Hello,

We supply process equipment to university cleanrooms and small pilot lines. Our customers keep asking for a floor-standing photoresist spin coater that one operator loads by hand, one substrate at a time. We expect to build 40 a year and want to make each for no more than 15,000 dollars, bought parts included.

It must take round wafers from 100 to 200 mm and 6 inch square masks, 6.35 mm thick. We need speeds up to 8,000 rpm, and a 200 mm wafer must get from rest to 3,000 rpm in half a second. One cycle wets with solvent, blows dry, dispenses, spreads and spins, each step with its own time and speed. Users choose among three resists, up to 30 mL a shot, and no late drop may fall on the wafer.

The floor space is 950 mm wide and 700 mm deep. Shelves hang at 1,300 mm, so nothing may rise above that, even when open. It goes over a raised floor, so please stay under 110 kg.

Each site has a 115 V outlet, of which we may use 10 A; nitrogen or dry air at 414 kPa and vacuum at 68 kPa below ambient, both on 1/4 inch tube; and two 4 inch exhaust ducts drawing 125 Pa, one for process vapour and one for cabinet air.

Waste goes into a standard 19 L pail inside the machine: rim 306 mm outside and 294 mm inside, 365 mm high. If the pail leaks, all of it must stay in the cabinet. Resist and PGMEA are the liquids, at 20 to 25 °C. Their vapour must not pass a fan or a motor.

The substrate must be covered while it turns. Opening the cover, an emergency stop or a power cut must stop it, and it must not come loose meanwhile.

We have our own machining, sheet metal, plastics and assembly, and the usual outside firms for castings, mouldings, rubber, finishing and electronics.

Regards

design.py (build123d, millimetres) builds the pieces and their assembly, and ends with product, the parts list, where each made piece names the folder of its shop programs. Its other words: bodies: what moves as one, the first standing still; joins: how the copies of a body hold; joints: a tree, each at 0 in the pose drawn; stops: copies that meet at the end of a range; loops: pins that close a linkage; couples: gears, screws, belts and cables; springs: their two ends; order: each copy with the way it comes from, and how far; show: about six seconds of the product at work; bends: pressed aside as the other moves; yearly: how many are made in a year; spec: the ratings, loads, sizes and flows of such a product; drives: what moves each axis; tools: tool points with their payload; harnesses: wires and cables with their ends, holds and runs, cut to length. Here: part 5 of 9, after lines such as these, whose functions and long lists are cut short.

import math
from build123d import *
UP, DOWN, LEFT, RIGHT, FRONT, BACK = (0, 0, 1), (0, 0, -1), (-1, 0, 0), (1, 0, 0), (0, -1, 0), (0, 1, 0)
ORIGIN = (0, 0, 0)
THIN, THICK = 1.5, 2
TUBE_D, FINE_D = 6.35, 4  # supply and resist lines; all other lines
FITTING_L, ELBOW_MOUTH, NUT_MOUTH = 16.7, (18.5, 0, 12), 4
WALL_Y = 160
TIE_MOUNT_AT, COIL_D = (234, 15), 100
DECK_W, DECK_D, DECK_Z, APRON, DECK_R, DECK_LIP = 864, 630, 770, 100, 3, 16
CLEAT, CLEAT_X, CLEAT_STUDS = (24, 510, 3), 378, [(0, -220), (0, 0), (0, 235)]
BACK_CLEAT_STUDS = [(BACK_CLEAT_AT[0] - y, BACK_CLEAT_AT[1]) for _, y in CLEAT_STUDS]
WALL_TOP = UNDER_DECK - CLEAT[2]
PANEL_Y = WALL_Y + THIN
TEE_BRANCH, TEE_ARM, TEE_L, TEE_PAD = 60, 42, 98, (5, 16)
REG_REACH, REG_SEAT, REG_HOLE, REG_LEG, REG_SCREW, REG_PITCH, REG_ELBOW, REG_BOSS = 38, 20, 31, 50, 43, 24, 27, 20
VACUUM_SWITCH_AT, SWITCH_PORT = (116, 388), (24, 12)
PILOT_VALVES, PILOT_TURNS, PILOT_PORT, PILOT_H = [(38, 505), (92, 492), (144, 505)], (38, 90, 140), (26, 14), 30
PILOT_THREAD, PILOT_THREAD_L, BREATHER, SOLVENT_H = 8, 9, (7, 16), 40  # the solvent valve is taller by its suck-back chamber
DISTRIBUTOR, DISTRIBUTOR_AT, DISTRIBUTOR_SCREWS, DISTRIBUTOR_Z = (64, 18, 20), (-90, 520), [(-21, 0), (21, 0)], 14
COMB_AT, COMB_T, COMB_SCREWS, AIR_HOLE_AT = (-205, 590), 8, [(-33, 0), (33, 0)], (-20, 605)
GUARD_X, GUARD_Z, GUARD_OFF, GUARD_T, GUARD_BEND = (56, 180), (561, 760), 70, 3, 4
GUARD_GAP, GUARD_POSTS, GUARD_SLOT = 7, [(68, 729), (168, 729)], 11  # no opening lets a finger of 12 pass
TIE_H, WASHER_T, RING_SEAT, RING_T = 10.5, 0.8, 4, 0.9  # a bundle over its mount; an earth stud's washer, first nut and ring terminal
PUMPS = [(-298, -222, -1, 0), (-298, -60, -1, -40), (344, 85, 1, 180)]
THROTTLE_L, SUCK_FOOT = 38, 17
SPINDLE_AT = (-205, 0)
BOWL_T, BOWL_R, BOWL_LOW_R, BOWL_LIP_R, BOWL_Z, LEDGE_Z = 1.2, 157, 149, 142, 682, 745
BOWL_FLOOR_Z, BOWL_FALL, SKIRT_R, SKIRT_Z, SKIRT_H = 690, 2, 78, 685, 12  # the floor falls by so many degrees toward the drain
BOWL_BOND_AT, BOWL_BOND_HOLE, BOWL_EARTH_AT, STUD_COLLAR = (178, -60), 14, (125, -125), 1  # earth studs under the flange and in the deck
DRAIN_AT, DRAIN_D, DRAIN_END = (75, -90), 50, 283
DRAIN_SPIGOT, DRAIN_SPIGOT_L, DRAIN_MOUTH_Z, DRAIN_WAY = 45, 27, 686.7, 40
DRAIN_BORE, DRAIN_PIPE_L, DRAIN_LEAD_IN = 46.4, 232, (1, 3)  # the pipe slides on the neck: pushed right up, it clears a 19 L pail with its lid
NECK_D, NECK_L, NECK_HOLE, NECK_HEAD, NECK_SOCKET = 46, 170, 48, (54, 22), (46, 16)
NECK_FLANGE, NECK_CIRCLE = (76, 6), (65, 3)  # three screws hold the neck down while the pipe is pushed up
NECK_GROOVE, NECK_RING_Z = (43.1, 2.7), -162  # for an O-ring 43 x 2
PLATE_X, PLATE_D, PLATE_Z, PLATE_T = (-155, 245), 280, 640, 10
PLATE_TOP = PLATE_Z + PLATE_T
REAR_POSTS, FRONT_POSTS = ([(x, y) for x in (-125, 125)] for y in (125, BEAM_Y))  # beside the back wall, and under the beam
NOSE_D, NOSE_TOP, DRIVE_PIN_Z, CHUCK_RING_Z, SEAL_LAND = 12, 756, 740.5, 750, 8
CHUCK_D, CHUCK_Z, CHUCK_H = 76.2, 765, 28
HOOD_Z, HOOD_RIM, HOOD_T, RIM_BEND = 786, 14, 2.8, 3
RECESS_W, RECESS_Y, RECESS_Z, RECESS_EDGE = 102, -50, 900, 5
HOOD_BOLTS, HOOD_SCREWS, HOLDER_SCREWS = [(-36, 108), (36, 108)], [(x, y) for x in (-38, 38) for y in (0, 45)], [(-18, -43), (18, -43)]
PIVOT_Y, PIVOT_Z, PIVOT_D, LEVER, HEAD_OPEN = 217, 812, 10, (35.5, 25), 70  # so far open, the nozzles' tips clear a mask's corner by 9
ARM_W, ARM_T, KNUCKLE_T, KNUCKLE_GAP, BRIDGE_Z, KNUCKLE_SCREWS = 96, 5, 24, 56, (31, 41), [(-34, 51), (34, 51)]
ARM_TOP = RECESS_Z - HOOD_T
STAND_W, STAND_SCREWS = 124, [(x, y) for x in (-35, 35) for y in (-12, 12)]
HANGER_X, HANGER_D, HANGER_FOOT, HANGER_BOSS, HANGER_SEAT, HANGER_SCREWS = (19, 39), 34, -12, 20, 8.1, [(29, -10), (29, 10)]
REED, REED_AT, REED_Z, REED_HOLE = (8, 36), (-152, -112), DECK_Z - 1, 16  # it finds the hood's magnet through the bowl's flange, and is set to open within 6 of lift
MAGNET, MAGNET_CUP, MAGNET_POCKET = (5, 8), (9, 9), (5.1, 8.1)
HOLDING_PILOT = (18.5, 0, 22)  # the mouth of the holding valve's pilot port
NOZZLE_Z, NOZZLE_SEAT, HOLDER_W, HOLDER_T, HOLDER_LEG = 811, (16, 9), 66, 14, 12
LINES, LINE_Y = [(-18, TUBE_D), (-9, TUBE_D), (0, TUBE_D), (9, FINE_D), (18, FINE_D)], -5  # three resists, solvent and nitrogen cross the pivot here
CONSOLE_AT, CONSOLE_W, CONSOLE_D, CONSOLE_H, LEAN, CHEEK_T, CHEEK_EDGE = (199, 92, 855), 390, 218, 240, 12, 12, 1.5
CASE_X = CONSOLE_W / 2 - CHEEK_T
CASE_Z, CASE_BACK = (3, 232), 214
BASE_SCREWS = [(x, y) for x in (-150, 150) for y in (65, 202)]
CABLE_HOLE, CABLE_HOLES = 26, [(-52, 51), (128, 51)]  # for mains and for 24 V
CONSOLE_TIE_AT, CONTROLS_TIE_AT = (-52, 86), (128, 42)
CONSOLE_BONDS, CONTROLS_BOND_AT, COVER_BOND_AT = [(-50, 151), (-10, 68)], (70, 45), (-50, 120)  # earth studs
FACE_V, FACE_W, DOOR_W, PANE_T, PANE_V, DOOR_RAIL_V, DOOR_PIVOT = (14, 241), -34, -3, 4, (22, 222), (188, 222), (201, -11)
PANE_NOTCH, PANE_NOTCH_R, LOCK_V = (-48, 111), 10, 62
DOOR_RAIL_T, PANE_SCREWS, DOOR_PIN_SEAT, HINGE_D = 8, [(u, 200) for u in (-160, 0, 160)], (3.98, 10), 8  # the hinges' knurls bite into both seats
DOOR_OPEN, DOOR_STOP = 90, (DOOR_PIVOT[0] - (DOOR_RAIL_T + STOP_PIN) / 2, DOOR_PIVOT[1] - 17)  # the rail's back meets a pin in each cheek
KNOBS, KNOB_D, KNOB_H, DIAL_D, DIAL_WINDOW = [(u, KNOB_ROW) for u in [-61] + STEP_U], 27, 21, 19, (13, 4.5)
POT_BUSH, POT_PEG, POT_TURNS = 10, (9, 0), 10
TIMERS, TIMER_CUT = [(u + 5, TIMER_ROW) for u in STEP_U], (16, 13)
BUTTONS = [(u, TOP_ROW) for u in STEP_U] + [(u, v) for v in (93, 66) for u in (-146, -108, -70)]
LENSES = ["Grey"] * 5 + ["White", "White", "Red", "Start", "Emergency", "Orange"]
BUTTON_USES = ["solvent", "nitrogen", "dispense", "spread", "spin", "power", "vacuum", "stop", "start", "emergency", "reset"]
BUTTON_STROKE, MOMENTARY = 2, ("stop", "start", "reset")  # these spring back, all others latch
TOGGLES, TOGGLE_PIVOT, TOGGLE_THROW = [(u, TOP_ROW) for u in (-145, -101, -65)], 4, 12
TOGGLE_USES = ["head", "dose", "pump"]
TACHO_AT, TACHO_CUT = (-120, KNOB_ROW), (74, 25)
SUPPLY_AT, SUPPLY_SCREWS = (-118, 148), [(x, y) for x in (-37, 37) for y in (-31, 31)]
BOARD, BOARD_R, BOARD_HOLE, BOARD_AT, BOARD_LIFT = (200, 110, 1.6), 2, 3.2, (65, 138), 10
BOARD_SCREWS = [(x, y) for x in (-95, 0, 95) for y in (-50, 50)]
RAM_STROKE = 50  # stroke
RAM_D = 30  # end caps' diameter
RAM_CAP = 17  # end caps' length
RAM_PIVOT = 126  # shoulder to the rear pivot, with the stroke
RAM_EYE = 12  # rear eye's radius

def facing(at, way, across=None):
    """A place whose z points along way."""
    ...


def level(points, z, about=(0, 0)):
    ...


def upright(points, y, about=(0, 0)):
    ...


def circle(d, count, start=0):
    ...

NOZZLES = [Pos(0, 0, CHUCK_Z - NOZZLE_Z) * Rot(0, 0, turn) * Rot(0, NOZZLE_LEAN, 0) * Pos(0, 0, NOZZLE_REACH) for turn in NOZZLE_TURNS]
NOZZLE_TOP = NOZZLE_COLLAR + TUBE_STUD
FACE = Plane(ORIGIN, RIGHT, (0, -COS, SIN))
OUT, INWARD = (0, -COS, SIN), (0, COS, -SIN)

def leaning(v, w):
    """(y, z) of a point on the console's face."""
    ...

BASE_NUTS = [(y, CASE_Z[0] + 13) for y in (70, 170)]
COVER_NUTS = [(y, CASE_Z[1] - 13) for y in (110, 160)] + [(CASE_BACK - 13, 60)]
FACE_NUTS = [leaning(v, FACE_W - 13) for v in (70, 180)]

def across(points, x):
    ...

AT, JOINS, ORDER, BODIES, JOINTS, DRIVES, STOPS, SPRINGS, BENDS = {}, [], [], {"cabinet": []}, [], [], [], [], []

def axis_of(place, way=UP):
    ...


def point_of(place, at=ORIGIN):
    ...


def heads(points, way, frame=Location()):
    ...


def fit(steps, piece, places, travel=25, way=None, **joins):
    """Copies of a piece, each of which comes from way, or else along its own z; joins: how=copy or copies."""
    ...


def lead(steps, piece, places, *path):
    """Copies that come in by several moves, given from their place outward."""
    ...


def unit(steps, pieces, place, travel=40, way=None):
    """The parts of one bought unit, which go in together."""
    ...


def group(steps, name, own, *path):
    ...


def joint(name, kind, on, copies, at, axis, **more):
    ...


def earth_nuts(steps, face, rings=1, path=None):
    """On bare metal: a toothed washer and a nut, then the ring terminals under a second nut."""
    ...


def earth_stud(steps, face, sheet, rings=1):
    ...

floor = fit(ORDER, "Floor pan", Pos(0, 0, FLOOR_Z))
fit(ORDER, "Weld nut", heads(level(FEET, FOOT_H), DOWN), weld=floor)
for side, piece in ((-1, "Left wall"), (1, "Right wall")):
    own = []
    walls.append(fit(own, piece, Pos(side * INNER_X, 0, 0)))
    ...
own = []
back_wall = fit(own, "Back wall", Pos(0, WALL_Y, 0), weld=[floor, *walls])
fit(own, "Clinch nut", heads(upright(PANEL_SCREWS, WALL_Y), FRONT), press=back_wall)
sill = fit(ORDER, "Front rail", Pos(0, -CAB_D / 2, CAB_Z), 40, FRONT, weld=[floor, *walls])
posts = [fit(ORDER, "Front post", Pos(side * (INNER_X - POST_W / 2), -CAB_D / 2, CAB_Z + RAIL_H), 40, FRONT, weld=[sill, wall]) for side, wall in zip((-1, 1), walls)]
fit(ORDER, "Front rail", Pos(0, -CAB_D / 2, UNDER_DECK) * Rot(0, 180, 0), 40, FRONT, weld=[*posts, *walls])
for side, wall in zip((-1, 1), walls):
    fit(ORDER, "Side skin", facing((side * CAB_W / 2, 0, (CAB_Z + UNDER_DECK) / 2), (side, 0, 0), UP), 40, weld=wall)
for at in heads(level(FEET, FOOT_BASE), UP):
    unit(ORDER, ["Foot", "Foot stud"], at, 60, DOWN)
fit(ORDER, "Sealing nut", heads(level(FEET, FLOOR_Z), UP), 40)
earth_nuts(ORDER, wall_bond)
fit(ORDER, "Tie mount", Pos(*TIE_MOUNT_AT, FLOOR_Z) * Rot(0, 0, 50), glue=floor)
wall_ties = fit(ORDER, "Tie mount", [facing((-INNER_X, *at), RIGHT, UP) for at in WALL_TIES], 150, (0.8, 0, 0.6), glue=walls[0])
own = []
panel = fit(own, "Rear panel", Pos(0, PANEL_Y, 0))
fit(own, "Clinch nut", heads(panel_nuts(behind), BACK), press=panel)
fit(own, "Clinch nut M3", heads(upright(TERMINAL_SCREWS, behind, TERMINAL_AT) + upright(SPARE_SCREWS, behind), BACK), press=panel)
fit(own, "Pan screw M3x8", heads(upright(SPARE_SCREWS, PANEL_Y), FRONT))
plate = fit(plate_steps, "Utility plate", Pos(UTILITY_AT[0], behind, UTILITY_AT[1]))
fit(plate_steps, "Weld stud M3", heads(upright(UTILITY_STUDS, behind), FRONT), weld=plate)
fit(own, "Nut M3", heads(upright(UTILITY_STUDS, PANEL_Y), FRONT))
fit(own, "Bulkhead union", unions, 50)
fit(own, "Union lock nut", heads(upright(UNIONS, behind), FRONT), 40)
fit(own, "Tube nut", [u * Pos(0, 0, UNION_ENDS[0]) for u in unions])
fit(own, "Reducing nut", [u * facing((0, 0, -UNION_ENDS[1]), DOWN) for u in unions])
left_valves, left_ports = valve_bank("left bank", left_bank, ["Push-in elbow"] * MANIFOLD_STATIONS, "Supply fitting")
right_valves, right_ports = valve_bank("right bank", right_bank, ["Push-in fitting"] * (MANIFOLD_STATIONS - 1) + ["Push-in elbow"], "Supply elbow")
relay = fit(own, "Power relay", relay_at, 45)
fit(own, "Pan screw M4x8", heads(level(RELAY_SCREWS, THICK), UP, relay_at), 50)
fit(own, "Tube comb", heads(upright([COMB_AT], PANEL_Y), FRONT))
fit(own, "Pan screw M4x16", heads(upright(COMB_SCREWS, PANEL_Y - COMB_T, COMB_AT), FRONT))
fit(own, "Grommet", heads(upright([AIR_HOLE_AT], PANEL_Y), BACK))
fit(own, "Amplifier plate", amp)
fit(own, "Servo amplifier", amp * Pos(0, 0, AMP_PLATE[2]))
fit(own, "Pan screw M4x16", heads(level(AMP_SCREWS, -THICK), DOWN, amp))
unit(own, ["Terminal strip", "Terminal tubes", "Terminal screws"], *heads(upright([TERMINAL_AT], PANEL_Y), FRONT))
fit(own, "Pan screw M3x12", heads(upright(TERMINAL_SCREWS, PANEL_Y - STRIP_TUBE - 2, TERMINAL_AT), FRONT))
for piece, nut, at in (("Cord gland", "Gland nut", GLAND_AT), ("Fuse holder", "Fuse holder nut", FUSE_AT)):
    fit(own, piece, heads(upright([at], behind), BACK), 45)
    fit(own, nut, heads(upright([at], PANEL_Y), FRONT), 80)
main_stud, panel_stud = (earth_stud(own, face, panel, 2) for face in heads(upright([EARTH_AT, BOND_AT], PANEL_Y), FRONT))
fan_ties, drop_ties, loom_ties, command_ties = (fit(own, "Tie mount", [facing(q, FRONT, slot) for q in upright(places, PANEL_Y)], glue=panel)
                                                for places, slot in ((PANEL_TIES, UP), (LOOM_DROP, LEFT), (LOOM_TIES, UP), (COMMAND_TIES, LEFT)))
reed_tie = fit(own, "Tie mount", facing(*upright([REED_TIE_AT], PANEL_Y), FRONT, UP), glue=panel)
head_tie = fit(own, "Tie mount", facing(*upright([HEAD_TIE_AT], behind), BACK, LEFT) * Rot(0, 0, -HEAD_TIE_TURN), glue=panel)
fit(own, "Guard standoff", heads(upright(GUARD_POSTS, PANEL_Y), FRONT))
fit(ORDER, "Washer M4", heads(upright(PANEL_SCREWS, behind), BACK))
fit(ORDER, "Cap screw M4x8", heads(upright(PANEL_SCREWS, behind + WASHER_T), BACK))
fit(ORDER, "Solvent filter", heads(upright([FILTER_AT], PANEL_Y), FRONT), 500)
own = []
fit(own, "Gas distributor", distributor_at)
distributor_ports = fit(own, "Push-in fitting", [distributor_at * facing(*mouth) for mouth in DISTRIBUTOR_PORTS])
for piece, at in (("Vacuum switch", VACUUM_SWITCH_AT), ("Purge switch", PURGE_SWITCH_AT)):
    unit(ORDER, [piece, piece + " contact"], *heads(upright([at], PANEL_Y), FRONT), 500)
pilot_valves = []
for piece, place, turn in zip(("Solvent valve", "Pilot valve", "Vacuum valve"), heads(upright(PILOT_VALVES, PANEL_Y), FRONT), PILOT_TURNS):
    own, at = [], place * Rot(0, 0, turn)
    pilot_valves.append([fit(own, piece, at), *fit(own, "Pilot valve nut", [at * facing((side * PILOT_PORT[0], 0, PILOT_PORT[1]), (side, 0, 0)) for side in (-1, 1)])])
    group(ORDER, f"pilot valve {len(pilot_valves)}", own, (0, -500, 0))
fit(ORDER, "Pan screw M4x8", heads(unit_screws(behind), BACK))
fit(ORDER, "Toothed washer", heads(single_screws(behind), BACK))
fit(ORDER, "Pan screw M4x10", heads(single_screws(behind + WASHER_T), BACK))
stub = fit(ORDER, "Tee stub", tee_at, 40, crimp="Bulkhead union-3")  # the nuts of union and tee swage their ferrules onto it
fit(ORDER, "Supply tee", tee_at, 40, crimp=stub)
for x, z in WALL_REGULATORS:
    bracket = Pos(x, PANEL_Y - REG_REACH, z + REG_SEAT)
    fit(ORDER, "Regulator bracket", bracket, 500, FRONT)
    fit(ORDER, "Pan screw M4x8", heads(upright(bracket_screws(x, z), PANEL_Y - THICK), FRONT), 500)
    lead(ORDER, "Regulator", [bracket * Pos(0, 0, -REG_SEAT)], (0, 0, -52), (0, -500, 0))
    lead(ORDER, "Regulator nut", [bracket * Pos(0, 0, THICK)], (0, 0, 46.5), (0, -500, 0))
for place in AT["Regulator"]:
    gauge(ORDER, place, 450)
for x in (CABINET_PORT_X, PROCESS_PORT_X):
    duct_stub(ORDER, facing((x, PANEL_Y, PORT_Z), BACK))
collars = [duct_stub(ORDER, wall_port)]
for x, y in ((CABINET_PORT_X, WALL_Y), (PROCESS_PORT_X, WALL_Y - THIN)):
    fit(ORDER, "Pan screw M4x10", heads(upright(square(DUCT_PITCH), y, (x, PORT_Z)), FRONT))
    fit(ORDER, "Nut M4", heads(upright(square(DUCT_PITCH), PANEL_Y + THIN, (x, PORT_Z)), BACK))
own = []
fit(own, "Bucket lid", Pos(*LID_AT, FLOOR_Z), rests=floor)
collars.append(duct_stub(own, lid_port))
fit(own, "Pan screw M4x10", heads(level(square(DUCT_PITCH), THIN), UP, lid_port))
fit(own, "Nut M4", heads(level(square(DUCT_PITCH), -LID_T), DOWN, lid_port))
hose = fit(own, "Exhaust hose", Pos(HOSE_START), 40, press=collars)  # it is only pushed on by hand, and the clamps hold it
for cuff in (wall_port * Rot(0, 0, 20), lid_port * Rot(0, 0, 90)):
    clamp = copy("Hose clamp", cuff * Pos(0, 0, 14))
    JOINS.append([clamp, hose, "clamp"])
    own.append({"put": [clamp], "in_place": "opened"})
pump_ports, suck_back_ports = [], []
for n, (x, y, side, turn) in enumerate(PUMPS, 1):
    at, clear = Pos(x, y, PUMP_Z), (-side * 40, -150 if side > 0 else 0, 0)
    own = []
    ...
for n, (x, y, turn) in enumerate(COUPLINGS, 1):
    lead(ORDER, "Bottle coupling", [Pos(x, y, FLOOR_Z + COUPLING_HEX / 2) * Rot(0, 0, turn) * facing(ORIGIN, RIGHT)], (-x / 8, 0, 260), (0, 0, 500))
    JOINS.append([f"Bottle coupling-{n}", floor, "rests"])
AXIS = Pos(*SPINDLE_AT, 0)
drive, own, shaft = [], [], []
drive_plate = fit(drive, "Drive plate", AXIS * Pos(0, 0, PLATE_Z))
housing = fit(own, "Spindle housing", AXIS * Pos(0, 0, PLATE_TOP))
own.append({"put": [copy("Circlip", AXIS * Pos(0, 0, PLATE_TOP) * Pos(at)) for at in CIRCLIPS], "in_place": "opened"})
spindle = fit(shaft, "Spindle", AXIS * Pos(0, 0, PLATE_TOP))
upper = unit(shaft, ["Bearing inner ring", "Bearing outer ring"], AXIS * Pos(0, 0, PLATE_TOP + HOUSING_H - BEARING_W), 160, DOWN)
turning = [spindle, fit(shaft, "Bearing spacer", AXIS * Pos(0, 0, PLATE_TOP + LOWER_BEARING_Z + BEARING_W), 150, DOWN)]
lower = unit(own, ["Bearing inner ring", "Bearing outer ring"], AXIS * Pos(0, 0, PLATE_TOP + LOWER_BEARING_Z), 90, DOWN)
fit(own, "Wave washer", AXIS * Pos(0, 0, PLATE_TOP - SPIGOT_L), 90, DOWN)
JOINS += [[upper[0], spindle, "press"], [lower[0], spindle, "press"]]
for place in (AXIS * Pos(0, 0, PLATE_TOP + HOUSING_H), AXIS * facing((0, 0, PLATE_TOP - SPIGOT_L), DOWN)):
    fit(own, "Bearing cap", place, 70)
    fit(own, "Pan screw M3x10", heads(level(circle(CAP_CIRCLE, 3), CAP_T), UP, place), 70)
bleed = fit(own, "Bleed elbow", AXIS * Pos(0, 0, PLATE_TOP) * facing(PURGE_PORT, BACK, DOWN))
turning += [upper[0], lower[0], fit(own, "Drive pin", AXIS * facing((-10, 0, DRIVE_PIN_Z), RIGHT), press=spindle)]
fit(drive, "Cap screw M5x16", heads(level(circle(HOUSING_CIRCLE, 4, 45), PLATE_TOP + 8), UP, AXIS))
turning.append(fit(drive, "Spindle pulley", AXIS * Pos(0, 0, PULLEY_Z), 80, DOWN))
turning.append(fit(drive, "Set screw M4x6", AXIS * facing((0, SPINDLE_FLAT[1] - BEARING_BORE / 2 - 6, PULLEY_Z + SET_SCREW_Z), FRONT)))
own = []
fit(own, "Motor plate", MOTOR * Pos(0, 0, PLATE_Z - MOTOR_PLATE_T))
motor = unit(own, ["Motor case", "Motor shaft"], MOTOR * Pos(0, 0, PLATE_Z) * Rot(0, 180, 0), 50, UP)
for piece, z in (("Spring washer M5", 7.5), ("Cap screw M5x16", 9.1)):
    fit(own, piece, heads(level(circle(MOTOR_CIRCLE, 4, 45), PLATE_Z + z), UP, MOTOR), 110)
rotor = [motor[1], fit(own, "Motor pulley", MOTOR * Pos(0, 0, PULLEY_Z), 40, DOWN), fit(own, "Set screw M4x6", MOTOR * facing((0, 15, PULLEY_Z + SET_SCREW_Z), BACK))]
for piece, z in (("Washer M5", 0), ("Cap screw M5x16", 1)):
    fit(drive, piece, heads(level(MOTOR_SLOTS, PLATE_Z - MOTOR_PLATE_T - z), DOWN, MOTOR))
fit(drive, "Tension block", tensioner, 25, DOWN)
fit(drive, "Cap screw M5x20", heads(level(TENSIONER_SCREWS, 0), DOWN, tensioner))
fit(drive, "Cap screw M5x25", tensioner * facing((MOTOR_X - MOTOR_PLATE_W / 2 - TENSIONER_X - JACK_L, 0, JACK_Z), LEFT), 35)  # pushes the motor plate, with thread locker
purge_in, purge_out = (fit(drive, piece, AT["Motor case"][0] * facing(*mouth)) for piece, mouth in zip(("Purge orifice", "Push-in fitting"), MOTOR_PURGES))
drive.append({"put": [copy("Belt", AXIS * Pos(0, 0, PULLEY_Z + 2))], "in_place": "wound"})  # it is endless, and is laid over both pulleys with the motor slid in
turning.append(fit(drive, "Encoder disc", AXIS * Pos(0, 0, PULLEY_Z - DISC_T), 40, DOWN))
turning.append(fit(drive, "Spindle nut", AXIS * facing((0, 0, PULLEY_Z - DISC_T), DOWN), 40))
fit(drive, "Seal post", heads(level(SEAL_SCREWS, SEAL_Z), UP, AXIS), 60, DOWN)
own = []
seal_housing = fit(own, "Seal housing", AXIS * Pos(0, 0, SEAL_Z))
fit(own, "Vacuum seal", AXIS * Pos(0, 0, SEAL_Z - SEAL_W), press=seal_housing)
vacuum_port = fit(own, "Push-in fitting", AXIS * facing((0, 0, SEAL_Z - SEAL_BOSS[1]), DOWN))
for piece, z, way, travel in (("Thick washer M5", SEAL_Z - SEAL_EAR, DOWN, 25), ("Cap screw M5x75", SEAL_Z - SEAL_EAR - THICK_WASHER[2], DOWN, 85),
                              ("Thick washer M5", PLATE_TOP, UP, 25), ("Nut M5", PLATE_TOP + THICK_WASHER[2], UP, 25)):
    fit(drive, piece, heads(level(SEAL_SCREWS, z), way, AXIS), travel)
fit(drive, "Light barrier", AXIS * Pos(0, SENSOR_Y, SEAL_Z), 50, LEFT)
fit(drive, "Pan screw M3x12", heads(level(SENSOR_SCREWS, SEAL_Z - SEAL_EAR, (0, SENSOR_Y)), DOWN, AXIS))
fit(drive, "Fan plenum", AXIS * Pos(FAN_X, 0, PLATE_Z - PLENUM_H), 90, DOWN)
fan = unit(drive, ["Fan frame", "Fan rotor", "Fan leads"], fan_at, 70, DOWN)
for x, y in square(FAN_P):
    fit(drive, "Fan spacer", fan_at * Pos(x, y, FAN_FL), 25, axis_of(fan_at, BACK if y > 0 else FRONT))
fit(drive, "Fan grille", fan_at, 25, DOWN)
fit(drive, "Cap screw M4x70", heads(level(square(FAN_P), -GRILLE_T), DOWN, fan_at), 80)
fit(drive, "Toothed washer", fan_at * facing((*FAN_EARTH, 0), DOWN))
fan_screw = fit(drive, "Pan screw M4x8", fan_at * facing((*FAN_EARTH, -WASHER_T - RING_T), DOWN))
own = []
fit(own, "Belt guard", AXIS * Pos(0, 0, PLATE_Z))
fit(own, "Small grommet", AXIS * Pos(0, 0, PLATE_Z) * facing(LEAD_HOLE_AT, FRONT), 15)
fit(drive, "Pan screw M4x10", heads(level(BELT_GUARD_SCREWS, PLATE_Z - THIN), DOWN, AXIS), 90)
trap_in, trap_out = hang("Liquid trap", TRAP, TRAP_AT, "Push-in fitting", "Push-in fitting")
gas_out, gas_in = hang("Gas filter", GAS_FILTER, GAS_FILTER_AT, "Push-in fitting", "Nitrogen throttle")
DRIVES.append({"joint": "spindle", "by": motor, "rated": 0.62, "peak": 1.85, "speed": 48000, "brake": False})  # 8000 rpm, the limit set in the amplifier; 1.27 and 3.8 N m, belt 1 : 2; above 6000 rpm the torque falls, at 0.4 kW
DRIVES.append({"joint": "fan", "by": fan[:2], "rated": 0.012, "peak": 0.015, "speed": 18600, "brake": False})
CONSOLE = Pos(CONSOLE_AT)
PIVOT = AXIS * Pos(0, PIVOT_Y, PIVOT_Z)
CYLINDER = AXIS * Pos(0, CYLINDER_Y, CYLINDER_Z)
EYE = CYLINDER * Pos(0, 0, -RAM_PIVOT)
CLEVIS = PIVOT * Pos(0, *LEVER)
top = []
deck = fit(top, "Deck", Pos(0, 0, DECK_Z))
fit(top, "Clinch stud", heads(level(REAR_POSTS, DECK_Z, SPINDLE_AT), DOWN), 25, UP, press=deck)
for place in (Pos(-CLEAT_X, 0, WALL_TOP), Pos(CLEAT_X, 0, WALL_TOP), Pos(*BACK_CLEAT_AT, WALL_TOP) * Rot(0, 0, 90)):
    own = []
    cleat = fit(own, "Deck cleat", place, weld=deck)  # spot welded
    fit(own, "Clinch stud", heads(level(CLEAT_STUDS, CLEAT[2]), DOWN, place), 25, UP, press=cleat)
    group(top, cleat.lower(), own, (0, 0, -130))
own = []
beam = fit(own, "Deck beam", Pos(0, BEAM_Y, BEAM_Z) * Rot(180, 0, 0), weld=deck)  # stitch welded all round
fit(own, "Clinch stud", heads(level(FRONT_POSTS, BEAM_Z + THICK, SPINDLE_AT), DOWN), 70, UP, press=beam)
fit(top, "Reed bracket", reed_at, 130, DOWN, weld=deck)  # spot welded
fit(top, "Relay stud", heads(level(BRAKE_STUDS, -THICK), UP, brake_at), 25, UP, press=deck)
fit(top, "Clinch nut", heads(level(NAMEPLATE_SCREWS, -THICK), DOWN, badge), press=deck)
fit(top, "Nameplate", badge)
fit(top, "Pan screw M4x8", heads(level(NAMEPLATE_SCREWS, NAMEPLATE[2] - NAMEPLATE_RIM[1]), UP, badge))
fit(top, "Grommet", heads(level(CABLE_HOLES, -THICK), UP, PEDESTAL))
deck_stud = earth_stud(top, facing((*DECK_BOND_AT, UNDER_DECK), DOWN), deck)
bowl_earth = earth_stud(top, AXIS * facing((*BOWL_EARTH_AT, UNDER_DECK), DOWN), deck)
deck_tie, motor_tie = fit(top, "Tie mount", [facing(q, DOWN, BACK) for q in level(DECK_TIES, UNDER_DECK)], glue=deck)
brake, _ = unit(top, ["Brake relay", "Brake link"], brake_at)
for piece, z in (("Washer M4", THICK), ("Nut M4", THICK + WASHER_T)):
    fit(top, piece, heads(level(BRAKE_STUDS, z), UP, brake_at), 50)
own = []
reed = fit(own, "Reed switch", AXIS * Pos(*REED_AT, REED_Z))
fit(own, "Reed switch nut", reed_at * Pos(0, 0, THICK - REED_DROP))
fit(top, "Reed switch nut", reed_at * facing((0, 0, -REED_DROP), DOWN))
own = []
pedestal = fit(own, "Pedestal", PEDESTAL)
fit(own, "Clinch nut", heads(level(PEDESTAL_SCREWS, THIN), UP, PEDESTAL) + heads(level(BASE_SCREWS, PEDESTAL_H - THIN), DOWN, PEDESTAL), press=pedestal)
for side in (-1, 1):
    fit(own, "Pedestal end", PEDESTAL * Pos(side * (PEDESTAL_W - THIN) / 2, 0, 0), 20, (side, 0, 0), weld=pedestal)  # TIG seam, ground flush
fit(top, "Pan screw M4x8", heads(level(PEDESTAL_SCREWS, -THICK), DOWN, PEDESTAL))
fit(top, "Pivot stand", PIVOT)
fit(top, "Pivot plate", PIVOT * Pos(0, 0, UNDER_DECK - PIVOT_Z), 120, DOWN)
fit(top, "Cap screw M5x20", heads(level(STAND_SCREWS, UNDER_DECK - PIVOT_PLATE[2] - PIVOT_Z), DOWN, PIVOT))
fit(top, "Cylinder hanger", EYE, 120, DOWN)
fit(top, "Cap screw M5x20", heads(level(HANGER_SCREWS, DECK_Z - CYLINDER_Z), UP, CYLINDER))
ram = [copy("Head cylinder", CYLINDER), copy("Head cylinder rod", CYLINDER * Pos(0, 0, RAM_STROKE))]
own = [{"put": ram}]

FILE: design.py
throttles = [fit(own, piece, CYLINDER * facing((0, RAM_D / 2, z), BACK)) for piece, z in (("Holding valve", -RAM_CAP / 2), ("Throttle elbow", RAM_EYE - RAM_PIVOT + RAM_CAP / 2))]
group(top, "head cylinder", own, (-8, 0, 0), (0, 0, -260))
fit(top, "Shoulder screw", EYE * facing((HANGER_SEAT, 0, 0), LEFT), 40)
rod = [ram[1], fit(top, "Rod nut", CLEVIS * Pos(0, 0, -45), 40), fit(top, "Rod clevis", CLEVIS, 40)]
own = []
knuckle = fit(own, "Head knuckle", PIVOT)
lifting = [knuckle, *fit(own, "Pivot bush", [PIVOT * facing((side * ARM_W / 2, 0, 0), (side, 0, 0)) for side in (-1, 1)], press=knuckle)]
group(top, "knuckle", own, (0, 0, 70))
for side in (-1, 1):
    fit(top, "Pivot pin", PIVOT * facing((side * STAND_W / 2, 0, 0), (-side, 0, 0)), 40, (side, 0, 0))
    fit(top, "Set screw M4x6", PIVOT * Pos(side * (STAND_W / 2 - 6), 0, PIVOT_D / 2 + 5.98))
rod.append(fit(top, "Clevis pin", CLEVIS * facing(ORIGIN, RIGHT), 40, LEFT))
rod.append(fit(top, "E-clip", CLEVIS * facing((10.1, 0, 0), RIGHT, FRONT), 25, BACK, snap=rod[-1]))
for piece, places in (("Drive post", REAR_POSTS), ("Short drive post", FRONT_POSTS)):
    fit(top, piece, heads(level(places, PLATE_TOP), UP, AXIS), 30, DOWN)
group(top, "drive", drive, (0, 0, -200))
fit(top, "Cap screw M6x20", heads(level(REAR_POSTS + FRONT_POSTS, PLATE_Z), DOWN, AXIS), 30)
group(ORDER, "deck", top, (0, 0, 260))
for piece, z in (("Washer M6", WALL_TOP - THIN), ("Nut M6", WALL_TOP - THIN - 1.6)):
    for x, y in [(side * CLEAT_X, y) for side in (-1, 1) for _, y in CLEAT_STUDS]:
        lead(ORDER, piece, heads([(x, y, z)], DOWN), (0, 0, -230), (-x / 4, 0, 0), (0, 100 if y > WALL_Y else -350, 0))
    lead(ORDER, piece, heads(level(BACK_CLEAT_STUDS, z), DOWN), (0, 0, -40), (0, 25, 0), (0, 0, -80), (0, 200, 0))

# Drain: the O-ring seals the pipe on the neck and holds it at any height
own = []
neck_at = AXIS * Pos(*DRAIN_AT, PLATE_TOP)
fit(own, "Drain neck", neck_at)
drain_ring = fit(own, "Drain O-ring", neck_at * Pos(0, 0, NECK_RING_Z), 15, DOWN)
group(ORDER, "drain neck", own, (0, 0, 320))
for piece, z in (("Washer M4", 0), ("Pan screw M4x16", WASHER_T)):
    fit(ORDER, piece, heads(level(circle(*NECK_CIRCLE), NECK_FLANGE[1] + z), UP, neck_at), 150)
lead(ORDER, "Drain pipe", [AXIS * Pos(*DRAIN_AT, DRAIN_END)], (0, 0, -40), (0, -350, 0))
pipe_top = DRAIN_END + DRAIN_PIPE_L
joint("drain pipe", "slide", "cabinet", ["Drain pipe-1"], point_of(neck_at), DOWN, range=[pipe_top - PLATE_Z, pipe_top - PLATE_TOP + NECK_L], comes_out=True, holds_by=[drain_ring, "Drain pipe-1"])
STOPS.append({"joint": "drain pipe", "at": pipe_top - PLATE_Z, "between": ["Drain pipe-1", drive_plate]})

# Bowl: TIG welded, then electropolished. With its earth lead off, it lifts out of the drain's neck
own = []
bowl = fit(own, "Bowl", AXIS * Pos(0, 0, BOWL_Z))
bowl_floor = fit(own, "Bowl floor", AXIS * Pos(0, 0, BOWL_FLOOR_Z) * Rot(0, 0, math.degrees(math.atan2(*DRAIN_AT[::-1]))) * Rot(0, BOWL_FALL, 0), 100, UP, weld=bowl)
fit(own, "Shaft guard", AXIS * Pos(0, 0, SKIRT_Z), 100, weld=bowl_floor)
fit(own, "Drain spigot", AXIS * facing((*DRAIN_AT, DRAIN_MOUTH_Z), DOWN), weld=bowl_floor)
flange = fit(own, "Bowl flange", AXIS * Pos(0, 0, DECK_Z), weld=bowl, rests=deck)
bowl_bond = AXIS * facing((*BOWL_BOND_AT, DECK_Z), DOWN)
bowl_stud = fit(own, "Weld stud M4", bowl_bond, weld=flange)
group(ORDER, "bowl", own, (0, 0, 200))
earth_nuts(ORDER, bowl_bond * Pos(0, 0, STUD_COLLAR), path=[(0, 0, -45), (120, 0, 0), (0, 0, -200), (0, -400, 0)])
fit(ORDER, "Splash ring", AXIS * Pos(0, 0, LEDGE_Z), 60, rests=bowl)
own = []
chuck = fit(own, "Chuck", AXIS * Pos(0, 0, CHUCK_Z))
chuck_ring = fit(own, "Chuck O-ring", AXIS * Pos(0, 0, CHUCK_RING_Z), 30, DOWN)
group(ORDER, "chuck", own, (0, 0, 60))
wafer = fit(ORDER, "Wafer", AXIS * Pos(0, 0, CHUCK_Z), 40, rests=chuck)  # while it turns, vacuum holds it with 230 N
# The hand holds the chuck only as it is drawn off; seated, it is kept on by its O-ring and the vacuum
joint("chuck", "slide", "spindle", [chuck, chuck_ring, wafer], (*SPINDLE_AT, CHUCK_Z), UP, range=[0, CHUCK_H], comes_out=True, after={"head": HEAD_OPEN}, holds_by="hand")
STOPS.append({"joint": "chuck", "at": 0, "between": [chuck, spindle]})

# Process head
own = []
hood = fit(own, "Hood", AXIS * Pos(0, 0, HOOD_Z))
sub, cup_at = [], AXIS * Pos(*REED_AT, HOOD_Z)
lifting += [hood, fit(sub, "Magnet cup", cup_at, weld=hood), fit(sub, "Hood magnet", cup_at * Pos(0, 0, -MAGNET_POCKET[1]))]  # ultrasonic seam; a jig locates the cup
group(own, "hood magnet", sub, (0, 0, -25))
lifting.append(fit(own, "Head arm", AXIS * Pos(0, 0, ARM_TOP), 220, BACK))
lifting += fit(own, "Washer M6", heads(level(HOOD_BOLTS, RECESS_Z), UP, AXIS))
lifting += fit(own, "Cap screw M6x20", heads(level(HOOD_BOLTS, RECESS_Z + 1.6), UP, AXIS))
lifting += fit(own, "Locking nut M6", heads(level(HOOD_BOLTS, ARM_TOP - ARM_T), DOWN, AXIS), 120)
lifting += fit(own, "Pan screw M3x8", heads(level(HOOD_SCREWS, RECESS_Z), UP, AXIS))
sub = []
holder = fit(sub, "Nozzle holder", AXIS * Pos(0, 0, NOZZLE_Z))
nozzle_nuts = []
for seat, (_, d) in zip(NOZZLES, LINES):
    place, kind = AXIS * Pos(0, 0, NOZZLE_Z) * seat, "Resist nozzle" if d == TUBE_D else "Fine nozzle"
    lifting.append(fit(sub, kind, place, 30))
    nozzle_nuts.append(fit(sub, kind + " nut", place * Pos(0, 0, NOZZLE_TOP), 15))
lifting += [holder, *nozzle_nuts]
group(own, "nozzles", sub, (0, 0, -130))
lifting += fit(own, "Pan screw M3x16", heads(level(HOLDER_SCREWS, RECESS_Z), UP, AXIS))
group(ORDER, "process head", own, (0, 0, 100))
lifting += fit(ORDER, "Cap screw M5x20", heads(upright(KNUCKLE_SCREWS, KNUCKLE_T / 2), BACK, PIVOT), 40)
lifting += fit(ORDER, "Locking nut M5", heads(upright(KNUCKLE_SCREWS, 0), FRONT, PIVOT), 15)
joint("head", "hinge", "cabinet", lifting, point_of(PIVOT), LEFT, range=[0, HEAD_OPEN])
joint("head cylinder", "hinge", "cabinet", [ram[0], *throttles], point_of(EYE), LEFT)
joint("head rod", "slide", "head cylinder", rod, point_of(CLEVIS), DOWN, range=[0, RAM_STROKE])
DRIVES.append({"joint": "head", "by": ram, "rated": 5.1, "peak": 6, "speed": 35, "brake": True})  # 170 N at 414 kPa on a lever of 35.5; without power or air the holding valve locks it

# Console
own = []
base = fit(own, "Console base", CONSOLE)


def side_nuts(steps, points, sheet):
    for side in (-1, 1):
        fit(steps, "Clinch nut", heads(across(points, side * (CASE_X - THICK)), (-side, 0, 0), CONSOLE), press=sheet)


side_nuts(own, BASE_NUTS, base)
fit(own, "Board standoff", heads(level(BOARD_SCREWS, CASE_Z[0], BOARD_AT), UP, CONSOLE), 20, DOWN, press=base)
fit(own, "Grommet", heads(level(CABLE_HOLES, CASE_Z[0]), UP, CONSOLE))
console_stud, front_stud = (earth_stud(own, CONSOLE * Pos(*at, CASE_Z[0] + THICK), base, rings) for at, rings in zip(CONSOLE_BONDS, (2, 1)))
console_tie = fit(own, "Tie mount", CONSOLE * Pos(*CONSOLE_TIE_AT, CASE_Z[0] + THICK), glue=base)
fit(own, "Power supply", CONSOLE * Pos(*SUPPLY_AT, CASE_Z[0] + THICK), 40)
fit(own, "Pan screw M3x4", heads(level(SUPPLY_SCREWS, CASE_Z[0], SUPPLY_AT), DOWN, CONSOLE))
fit(own, "Sequencer board", CONSOLE * Pos(*BOARD_AT, CASE_Z[0] + BOARD_LIFT))
fit(own, "Pan screw M3x8", heads(level(BOARD_SCREWS, CASE_Z[0] + BOARD_LIFT + BOARD[2], BOARD_AT), UP, CONSOLE))
group(ORDER, "console base", own, (0, 0, 40))
fit(ORDER, "Pan screw M4x8", heads(level(BASE_SCREWS, CASE_Z[0] + THICK), UP, CONSOLE))

own = []
CONTROLS = CONSOLE * Location(FACE) * Pos(0, 0, FACE_W)
face = fit(own, "Control panel", CONTROLS)
side_nuts(own, FACE_NUTS, face)
controls_stud = earth_stud(own, CONTROLS * facing((*CONTROLS_BOND_AT, -THICK), DOWN), face)
controls_tie = fit(own, "Tie mount", CONTROLS * facing((*CONTROLS_TIE_AT, -THICK), DOWN), glue=face)
buttons = {}
for at, lens, use in zip(BUTTONS, LENSES, BUTTON_USES):
    piece = "Emergency button body" if use == "emergency" else "Momentary button body" if use in MOMENTARY else "Button body"
    buttons[use] = button = unit(own, [piece, f"{lens} lens"], CONTROLS * Pos(*at))
    joint(f"{use} button", "slide", "cabinet", button[1:], point_of(CONTROLS * Pos(*at)), INWARD, range=[0, BUTTON_STROKE], holds_by="hand" if use in MOMENTARY else button)
fit(own, "Button nut", heads(level(BUTTONS, -THICK), DOWN, CONTROLS), 40)
for at, use in zip(TOGGLES, TOGGLE_USES):
    toggle = unit(own, ["Toggle switch", "Toggle lever"], CONTROLS * Pos(*at), 30, INWARD)
    joint(f"{use} toggle", "hinge", "cabinet", toggle[1:], point_of(CONTROLS, (*at, TOGGLE_PIVOT)), LEFT, range=[-TOGGLE_THROW, TOGGLE_THROW], holds_by=toggle)
fit(own, "Toggle nut", heads(level(TOGGLES, 0), UP, CONTROLS))
fit(own, "Timer switch", heads(level(TIMERS, 0), UP, CONTROLS), 45, snap=face)
fit(own, "Tachometer", CONTROLS * Pos(*TACHO_AT), 55, snap=face)
for n, at in enumerate(KNOBS):
    place = CONTROLS * Pos(*at)
    pot, knob, _ = unit(own, ["Potentiometer", "Knob", "Dial face"], place)
    fit(own, "Potentiometer nut", place * facing((0, 0, -THICK), DOWN))
    joint(f"speed knob {n}" if n else "ramp knob", "hinge", "cabinet", [knob], point_of(place), INWARD, range=[-180 * POT_TURNS, 180 * POT_TURNS], holds_by=[pot, knob])
group(ORDER, "control panel", own, (0, 0, 60))

own = []
DOOR = CONSOLE * Location(FACE) * Pos(0, 0, DOOR_W)
HINGE = CONSOLE * Pos(0, *leaning(*DOOR_PIVOT))
rail = fit(own, "Door rail", DOOR * Pos(0, 0, -PANE_T))
hinges = [unit(own, ["Hinge barrel", "Hinge shaft"], HINGE * facing((side * CASE_X, 0, 0), (side, 0, 0))) for side in (-1, 1)]
JOINS += [[shaft, rail, "press"] for _, shaft in hinges]
door = [rail, *[shaft for _, shaft in hinges], fit(own, "Door pane", DOOR)]
door += fit(own, "Pane screw", heads(level(PANE_SCREWS, 0), UP, DOOR))
lock_at = DOOR * Pos(0, LOCK_V)
door += [fit(own, "Lock barrel", lock_at), fit(own, "Lock nut", lock_at * facing((0, 0, -PANE_T), DOWN))]
plug = fit(own, "Lock plug", lock_at, 25, INWARD)


def cheek(side, hinge, travel):
    """Gives its stop pin."""
    sub = []
    plate = fit(sub, "Console cheek", CONSOLE * Pos(side * (CASE_X + CHEEK_T / 2), 0, 0), press=hinge[0])
    stop = fit(sub, "Door stop pin", CONSOLE * facing((side * CONSOLE_W / 2, *leaning(*DOOR_STOP)), (-side, 0, 0)), press=plate)
    group(ORDER, plate.lower(), sub, (side * travel, 0, 0))
    return stop


STOPS.append({"joint": "door", "at": DOOR_OPEN, "between": [rail, cheek(-1, hinges[0], 14)]})
fit(ORDER, "Pan screw M4x16", heads(across(BASE_NUTS + FACE_NUTS, -CONSOLE_W / 2), LEFT, CONSOLE), 20)
group(ORDER, "console door", own, (20, 0, 0), (0, *leaning(20, 0)), (0, -80, 0))
cheek(1, hinges[1], 30)
fit(ORDER, "Pan screw M4x16", heads(across(BASE_NUTS + FACE_NUTS, CONSOLE_W / 2), RIGHT, CONSOLE), 20)

# Guard and cover go on once the wires are in
under_apron = (0, -90, 0), (0, 0, -150), (0, -400, 0)
lead(ORDER, "Terminal guard", [Pos(0, PANEL_Y, 0)], *under_apron)
lead(ORDER, "Pan screw M4x10", heads(upright(GUARD_POSTS, PANEL_Y - GUARD_OFF - GUARD_T), FRONT), *under_apron)
own = []
console_cover = fit(own, "Console cover", CONSOLE)
side_nuts(own, COVER_NUTS, console_cover)
cover_stud = earth_stud(own, *heads(upright([COVER_BOND_AT], CASE_BACK - THICK), FRONT, CONSOLE), console_cover)
group(ORDER, "console cover", own, (0, 0, 250))
for side in (-1, 1):
    fit(ORDER, "Pan screw M4x16", heads(across(COVER_NUTS, side * CONSOLE_W / 2), (side, 0, 0), CONSOLE), 20)
joint("door", "hinge", "cabinet", door, point_of(HINGE), LEFT, range=[0, DOOR_OPEN], after={"lock": 90}, holds_by=hinges[0])  # its weight asks 0.3 N m, the two hinges hold 1
joint("lock", "hinge", "door", [plug], point_of(lock_at), OUT, range=[0, 90], holds_by=["Lock barrel-1", plug])

# ---------------------------------------------------------------- tubes

HARNESSES = []
INLET, OUTLET = -1, 1  # along x, in a regulator's own frame


def port(name, at=(0, 0, FITTING_L), out=UP):
    piece, number = name.rsplit("-", 1)
    place = AT[piece][int(number) - 1]
    return {"on": name, "by": "fitting", "at": point_of(place, at), "out": axis_of(place, out)}


def open_end(at, out):
    return {"by": "open", "at": list(at), "out": list(Vector(out).normalized())}


def grip(name, at, along):
    return {"by": name, "at": list(at), "along": list(along)}


def taped(name, at, along):
    return {**grip("tape", at, along), "on": name}


def tie(mount):
    through = port(mount, (0, 0, TIE_H), BACK)
    return {"tie": mount, "at": through["at"], "along": through["out"]}


def tube(name, kind, *route, **more):
    """One line from end to end, through grips and points; it is cut to the length of a smooth curve through them."""
    ends, holds, run, points, way = {"a": route[0], "b": route[-1]}, {}, ["a"], [route[0]["at"]], Vector(route[0]["out"])
    for stop in route[1:]:
        if isinstance(stop, tuple):
            points.append(list(stop))
            continue
        label, arrives = (f"grip {len(holds) + 1}", Vector(stop["along"])) if "along" in stop else ("b", -Vector(stop["out"]))
        curve = Edge.make_spline([Vector(q) for q in (*points, stop["at"])], [way, arrives], scale=False)
        run += [round(curve.length) + 1, *points[1:], label]
        points, way = [stop["at"]], arrives
        if label != "b":
            holds[label] = stop
    HARNESSES.append({"name": name, "ends": ends, "holds": holds, "runs": [run], "cables": [{**kind, "from": "a", "to": "b"}], **more})


def regulator_port(n, side):
    return port(f"Regulator-{n}", (side * REG_ELBOW, 0, 17))


def union_port(n, nut="Reducing nut"):
    return port(f"{nut}-{n}", (0, 0, NUT_MOUTH))


def line_port(name, side, size):
    return port(name, (side * size[0], 0, size[1]), (side, 0, 0))


def to_nozzle(k):
    """Through the rear panel, up through the deck and the head's pivot, and forward under the arm."""
    x, y, high, mouth = SPINDLE_AT[0] + LINES[k][0], PIVOT_Y + LINE_Y, ARM_TOP - 15, port(nozzle_nuts[k], (0, 0, NUT_MOUTH))
    over = Vector(mouth["at"]) + Vector(mouth["out"]) * 20
    return (grip("Tube comb-1", (x, PANEL_Y - COMB_T / 2, COMB_AT[1]), BACK), (x, y - 14, COMB_AT[1] + 18), (x, y, COMB_AT[1] + 90),
            (x, y, DECK_Z), grip(knuckle, (x, y, PIVOT_Z + BRIDGE_Z[0] + 2), UP),
            (x, y - 30, high - 2), (x, y / 2, high), (over.X, over.Y + 30, high - 4), mouth)


GREEN, YELLOW = {"kind": "green PU hose", "d": FINE_D}, {"kind": "yellow PU hose", "d": FINE_D}
PLAIN, FINE_PFA, PFA = {"kind": "grey PU hose", "d": FINE_D}, {"kind": "clear PFA hose", "d": FINE_D}, {"kind": "clear PFA hose", "d": TUBE_D}
outlets = [port(name) for name in distributor_ports]
left = [port(name, ELBOW_MOUTH, RIGHT) for name in left_ports[:-1]] + [port(left_ports[-1])]
right = [port(name) for name in right_ports[:-2]] + [port(name, ELBOW_MOUTH, RIGHT) for name in right_ports[-2:]]
pumps = [port(name, (0, 0, THROTTLE_L)) for name in pump_ports]
suck_backs = [port(name, ELBOW_MOUTH, RIGHT) for name in suck_back_ports]
solvent_valve, nitrogen_valve, vacuum_valve = ([*[port(nut, (0, 0, NUT_MOUTH)) for nut in nuts], port(valve, (0, 0, SOLVENT_H if valve == "Solvent valve-1" else PILOT_H))] for valve, *nuts in pilot_valves)

# System gas, 414 kPa: main regulator, distributor, both valve banks, tank pressure and purge
tube("Gas inlet", GREEN, union_port(2), (-122, 108, 394), (-98, 108, 402), (-80, 120, 422), (-57, 124, 428), regulator_port(1, INLET))
tube("Gas main", GREEN, regulator_port(1, OUTLET), (6, 134, 445), (-28, 146, 468), (-64, 151, 476), outlets[3])
tube("Left bank supply", GREEN, outlets[0], (-190, 150, 533), (-250, 152, 556), left[-1])
tube("Right bank supply", GREEN, outlets[4], (20, 155, 540), (100, 156, 550), (220, 154, 553), right[-1])
tube("Tank regulator supply", GREEN, outlets[1], (-100, 150, 430), (-84, 148, 375), (-60, 132, 345), regulator_port(2, INLET))
tube("Tank pressure", YELLOW, regulator_port(2, OUTLET), (-6, 108, 338), (-30, 92, 340), (-75, 96, 334), (-115, 102, 332), (-175, 96, 345), (-216, 98, 398), union_port(5))
tube("Purge regulator supply", GREEN, outlets[2], (-87, 151, 435), (-66, 151, 382), (-22, 150, 358), (9, 136, 345), regulator_port(3, INLET))

# Purge, 30 kPa and at most 7 L/min: orifice, motor, switch, and 0.7 L/min through the bleed elbow to the upper bearing cap.
# The switch, set to 7 kPa, reads what the motor holds, 11 kPa or more; with any of these tubes off, or the feed shut, it reads under 2
tube("Motor purge", PLAIN, regulator_port(3, OUTLET), (70, 112, 370), (66, 84, 450), (66, 62, 540), (74, 36, 630), (74, 10, 692), port(purge_in))
tube("Purge to switch", PLAIN, port(purge_out), (-79, 18, 668), (-64, 70, 664), (-50, 122, 662), (-44, 148, 642), (-39, 142, 600), (-44, 147, 572), line_port("Purge switch-1", 1, SWITCH_PORT))
tube("Spindle purge", PLAIN, line_port("Purge switch-1", -1, SWITCH_PORT), (-140, 150, 585), (-148, 150, 640), (-165, 125, 664), (-195, 80, 664), (-204, 48, 669), port(bleed, ELBOW_MOUTH, RIGHT),
     after="@deck")  # plugged through the deck's opening, before the bowl goes in

# Pumps: valve, regulator and cylinder, for the stroke and for the suck-back
tube("Pump 1 valve line", GREEN, left[1], (-262, 85, 405), (-185, 35, 340), (-150, -50, 265), (-157, -135, 207), (-178, -182, 203), regulator_port(6, INLET))
tube("Pump 2 valve line", GREEN, left[0], (-270, 84, 385), (-200, 50, 315), (-163, 22, 240), (-174, -12, 205), regulator_port(8, INLET))
tube("Pump 3 valve line", GREEN, right[1], (245, 138, 440), (214, 140, 360), (206, 138, 260), (214, 140, 195), (250, 140, 170), (280, 128, 192), regulator_port(10, INLET))
for n, (x, y, *_) in enumerate(PUMPS[:2]):
    tube(f"Pump {n + 1} air", GREEN, regulator_port(6 + 2 * n, OUTLET), (x + 34, y + 28, 205), (x + 6, y + 25, 232), pumps[n])
tube("Pump 3 air", GREEN, regulator_port(10, OUTLET), (238, 104, 200), (266, 90, 186), (315, 100, 192), (338, 110, 232), pumps[2])
tube("Suck-back 1 valve line", GREEN, left[3], (-320, 65, 456), (-355, -20, 458), (-364, -85, 440), (-352, -125, 392), (-300, -150, 380), (-250, -182, 368), regulator_port(5, INLET))
tube("Suck-back 2 valve line", YELLOW, left[2], (-275, 70, 432), (-248, -5, 392), regulator_port(7, INLET))
tube("Suck-back 3 valve line", YELLOW, right[0], (250, 146, 425), (234, 124, 385), regulator_port(9, INLET))
tube("Suck-back 1 air", YELLOW, regulator_port(5, OUTLET), (-196, -199, 446), suck_backs[0])
tube("Suck-back 2 air", YELLOW, regulator_port(7, OUTLET), (-188, -58, 410), (-214, -96, 460), suck_backs[1])
tube("Suck-back 3 air", YELLOW, regulator_port(9, OUTLET), (284, 104, 375), (280, 66, 415), (294, 52, 456), suck_backs[2])

# Head cylinder: it comes down at a reduced pressure, and only while the holding valve has pilot air
hole_x, hole_z = AIR_HOLE_AT
tube("Head down valve line", GREEN, right[2], (235, 148, 458), (195, 148, 390), (150, 150, 356), (112, 150, 350), (92, 136, 342), regulator_port(4, INLET))
tube("Head down", GREEN, regulator_port(4, OUTLET), (138, 116, 365), (95, 114, 420), (25, 118, 470), (-8, 124, 550), (hole_x, 140, hole_z - 8), (hole_x, PANEL_Y, hole_z - 4),
     (hole_x - 5, 192, 570), (-45, 194, 505), (-100, 180, 472), tie(head_tie), (-155, 200, 570), (-152, 258, 602), port(throttles[1], ELBOW_MOUTH, RIGHT))
tube("Head up", GREEN, right[4], (235, 128, 520), (170, 104, 548), (60, 98, 553), (5, 108, 580), (hole_x + 3, 138, hole_z + 2), (hole_x, PANEL_Y, hole_z + 4), (hole_x - 25, 225, hole_z + 35), (-115, 274, 695),
     port(throttles[0], ELBOW_MOUTH, RIGHT))
tube("Holding valve pilot", YELLOW, right[5], (288, 112, 528), (235, 104, 538), (170, 96, 540), (60, 90, 548), (8, 100, 585), (hole_x + 9, 136, hole_z - 2), (hole_x + 5, PANEL_Y, hole_z),
     (hole_x - 15, 232, hole_z + 32), (-110, 285, 695), port(throttles[0], HOLDING_PILOT, RIGHT))

# Pilot air
tube("Solvent pilot", YELLOW, left[5], (-262, 100, 486), (-150, 100, 478), (-40, 92, 485), (20, 94, 502), solvent_valve[2])
tube("Nitrogen pilot", YELLOW, left[4], (-262, 100, 468), (-150, 100, 460), (-20, 100, 466), (72, 103, 487), nitrogen_valve[2])
tube("Vacuum pilot", YELLOW, right[3], (230, 118, 492), (166, 104, 502), vacuum_valve[2])

# Vacuum: union, valve, switch, trap, seal housing. The valve is open at rest, so the chuck holds on without power or air
tube("Vacuum inlet", PLAIN, union_port(1), (-130, 112, 440), (-110, 116, 500), (-20, 116, 524), (70, 112, 528), (103, 134, 534), vacuum_valve[1])
tube("Vacuum to switch", PLAIN, vacuum_valve[0], (182, 146, 450), (170, 149, 402), line_port("Vacuum switch-1", 1, SWITCH_PORT))
tube("Vacuum to trap", PLAIN, line_port("Vacuum switch-1", -1, SWITCH_PORT), (55, 132, 398), (28, 80, 450), (-15, 82, 540), (-27, 82, 605), port(trap_out))
tube("Chuck vacuum", PLAIN, port(trap_in), (-143, 84, 608), (-148, 72, 550), (-178, 25, 520), port(vacuum_port))

# Solvent and process nitrogen
tube("Solvent inlet", FINE_PFA, union_port(4), (-200, 110, 420), (-240, 106, 420), port("Solvent filter-1", (0, 46, 48), BACK))
tube("Filtered solvent", FINE_PFA, port("Solvent filter-1", (0, -52, 48), FRONT), (-238, 120, 258), (-150, 138, 290), (-108, 138, 380), (-72, 138, 450), (-20, 136, 462), solvent_valve[0])
tube("Solvent line", FINE_PFA, solvent_valve[1], (77, 132, 540), (55, 112, 546), (-40, 110, 560), (-150, 116, 582), (-187, 126, 589), *to_nozzle(3))
tube("Nitrogen inlet", FINE_PFA, union_port(3), (-116, 110, 352), (-75, 102, 390), (-30, 102, 425), (40, 116, 428), (82, 140, 436), nitrogen_valve[0])
tube("Nitrogen to filter", FINE_PFA, nitrogen_valve[1], (80, 142, 547), (45, 132, 556), (24, 121, 582), port(gas_in, ELBOW_MOUTH, RIGHT))
tube("Nitrogen line", FINE_PFA, port(gas_out), (-90, 120, 620), (-130, 122, 600), (-176, 128, 591), *to_nozzle(4))

coil, coil_x, coil_y = [], DISTRIBUTOR_AT[0] + 26, PANEL_Y - 23.5
for coil_z in (DISTRIBUTOR_AT[1] + step for step in (-7, 0, 7)):
    turn = [(coil_x + x, coil_y + (z - COIL_D / 2) / 2, coil_z + z - COIL_D / 2) for x, z in circle(COIL_D, 6, 90)[1:]]
    coil += [*(turn if coil else []), taped("Gas distributor-1", (coil_x, coil_y, coil_z), LEFT)]
resist = [port(f"Liquid fitting-{n}", (0, 0, 26)) for n in (1, 2, 3)]
pick_up = [union_port(n, "Pick-up nut") for n in (1, 2, 3)]
bottles = [port(f"Bottle coupling-{n}", ORIGIN, DOWN) for n in (1, 2, 3)]
tube("Resist line 1", PFA, resist[0], (-296, -178, 522), (-285, -100, 540), (-262, 20, 550), (-232, 95, 582), *to_nozzle(0))
tube("Resist line 2", PFA, resist[1], (-285, -18, 520), (-245, 40, 536), (-219, 100, 580), *to_nozzle(1))
tube("Resist line 3", PFA, resist[2], (324, 92, 522), (250, 75, 525), (100, 88, 515), *coil, (-135, 116, 540), (-192, 112, 576), *to_nozzle(2))
tube("Pick-up 1", PFA, pick_up[0], (-272, -246, 452), (-190, -252, 395), (-40, -252, 230), (110, -235, 75), (230, -170, 32), bottles[0])
tube("Pick-up 2", PFA, pick_up[1], (-285, -105, 452), (-225, -135, 405), (-130, -150, 255), (-185, -170, 120), (-160, -235, 52), (-30, -245, 36), bottles[1])
tube("Pick-up 3", PFA, pick_up[2], (352, 36, 452), (374, -16, 400), (378, -70, 200), (345, -125, 60), (260, -230, 32), bottles[2])

# The fab's supplies: vacuum, and nitrogen, which the tee shares between process and system gas
tube("Vacuum supply", {"kind": "white PE hose", "d": TUBE_D}, union_port(1, "Tube nut"), (-150, 228, 412), (-205, 252, 405), open_end((-300, 275, 385), (1, -0.2, 0.3)))
tube("Gas supply", {"kind": "green PU hose", "d": TUBE_D}, union_port(2, "Tube nut"), (-116, 214, 394), (-78, 245, 386), (-74, 295, 364), (-108, 310, 350), port("Supply tee-1", (0, 0, TEE_L)))
tube("Nitrogen supply", {"kind": "grey PU hose", "d": TUBE_D}, port("Supply tee-1", (TEE_ARM, 0, TEE_BRANCH), RIGHT), (-205, 232, 356), (-235, 238, 392), open_end((-300, 270, 470), (0.7, -0.4, -0.6)))


# ---------------------------------------------------------------- wiring
# 115 V AC, 8 A: cord, whose plug is the isolator, fuse and earth stud to the terminal strip, and on to the console's supply, 0.9 A ("Mains");
#     from the strip through both poles of the power relay to the amplifier, 5 A, and the fan, 0.25 A ("Mains loads"). The relay's coil, 80 mA,
#     and the head's valves lie on ARMED: the latching emergency button and the power button cut it, and only the reset button brings it back.
#     Rear panel, cabinet, deck, bowl, amplifier, motor, fan, and the console's base, control panel and cover each have an earth wire;
#     the console's cheeks are screwed to masked lands on all three.
# Amplifier, 160 V DC link: three phases of 4.1 A through the brake relay to the spindle motor, which induces 135 V peak at 5100 rpm ("Motor power"); 5 V to its encoder,
#     6 V to its Hall sensors, and 0 to 10 V command and enable from the sequencer ("Amplifier signals"). The brake relay's coil, 80 mA, and the enable hang on
#     HEAD_SHUT, which is ARMED behind the hood's reed switch: emergency, a lifted hood or lost power takes the motor off the amplifier and shorts it, with 13 A at most.
# Console supply, 24 V 2.2 A: to the sequencer, fused at 1.6 A ("24 V supply"). From there twelve valves of 42 mA, vacuum and purge
#     switches, the hood's reed switch, the two relays' coils and the light barrier ("Cabinet loom", "Barrier lead"); power, vacuum, start, stop, emergency and reset buttons
#     ("Main buttons"); step buttons and toggles ("Top row"); "Knobs", "Tachometer" and "Timer 1" to "Timer 5".

TAILS = {"fork": 11, "ring": 11, "spade": 12, "ferrule": 5, "KK": 6, "JST": 3}  # from an end to where its wires are free
HEADER_PITCH, PLUG_H = {"Supply": 5.08, "Timer": 2}, {"Supply": 4, "Timer": 8}
COLOURS = ["brown", "orange", "yellow", "blue", "violet", "grey", "white", "pink"]
DECK_ON, CONSOLE_OPEN, GUARD_ON = "@deck", "@console cheek-2", "Terminal guard-1"


def end(name, by, at, out, row=RIGHT, **more):
    """An end on a copy, given in that copy's frame."""
    return {**port(name, at, out), "by": by, "row": port(name, at, row)["out"], **more}

def lugs(name, by, places, names, out=DOWN):
    """Single ends on those of a copy's terminals that are named; forks lie flat under their screws."""
    points = [Vector(places[lug]) for lug in names]
    row = UP if by == "fork" else (points[-1] - points[0]).normalized()
    return end(name, by, sum(points, Vector()) / len(points), out, row, pins={lug: port(name, places[lug])["at"] for lug in names})
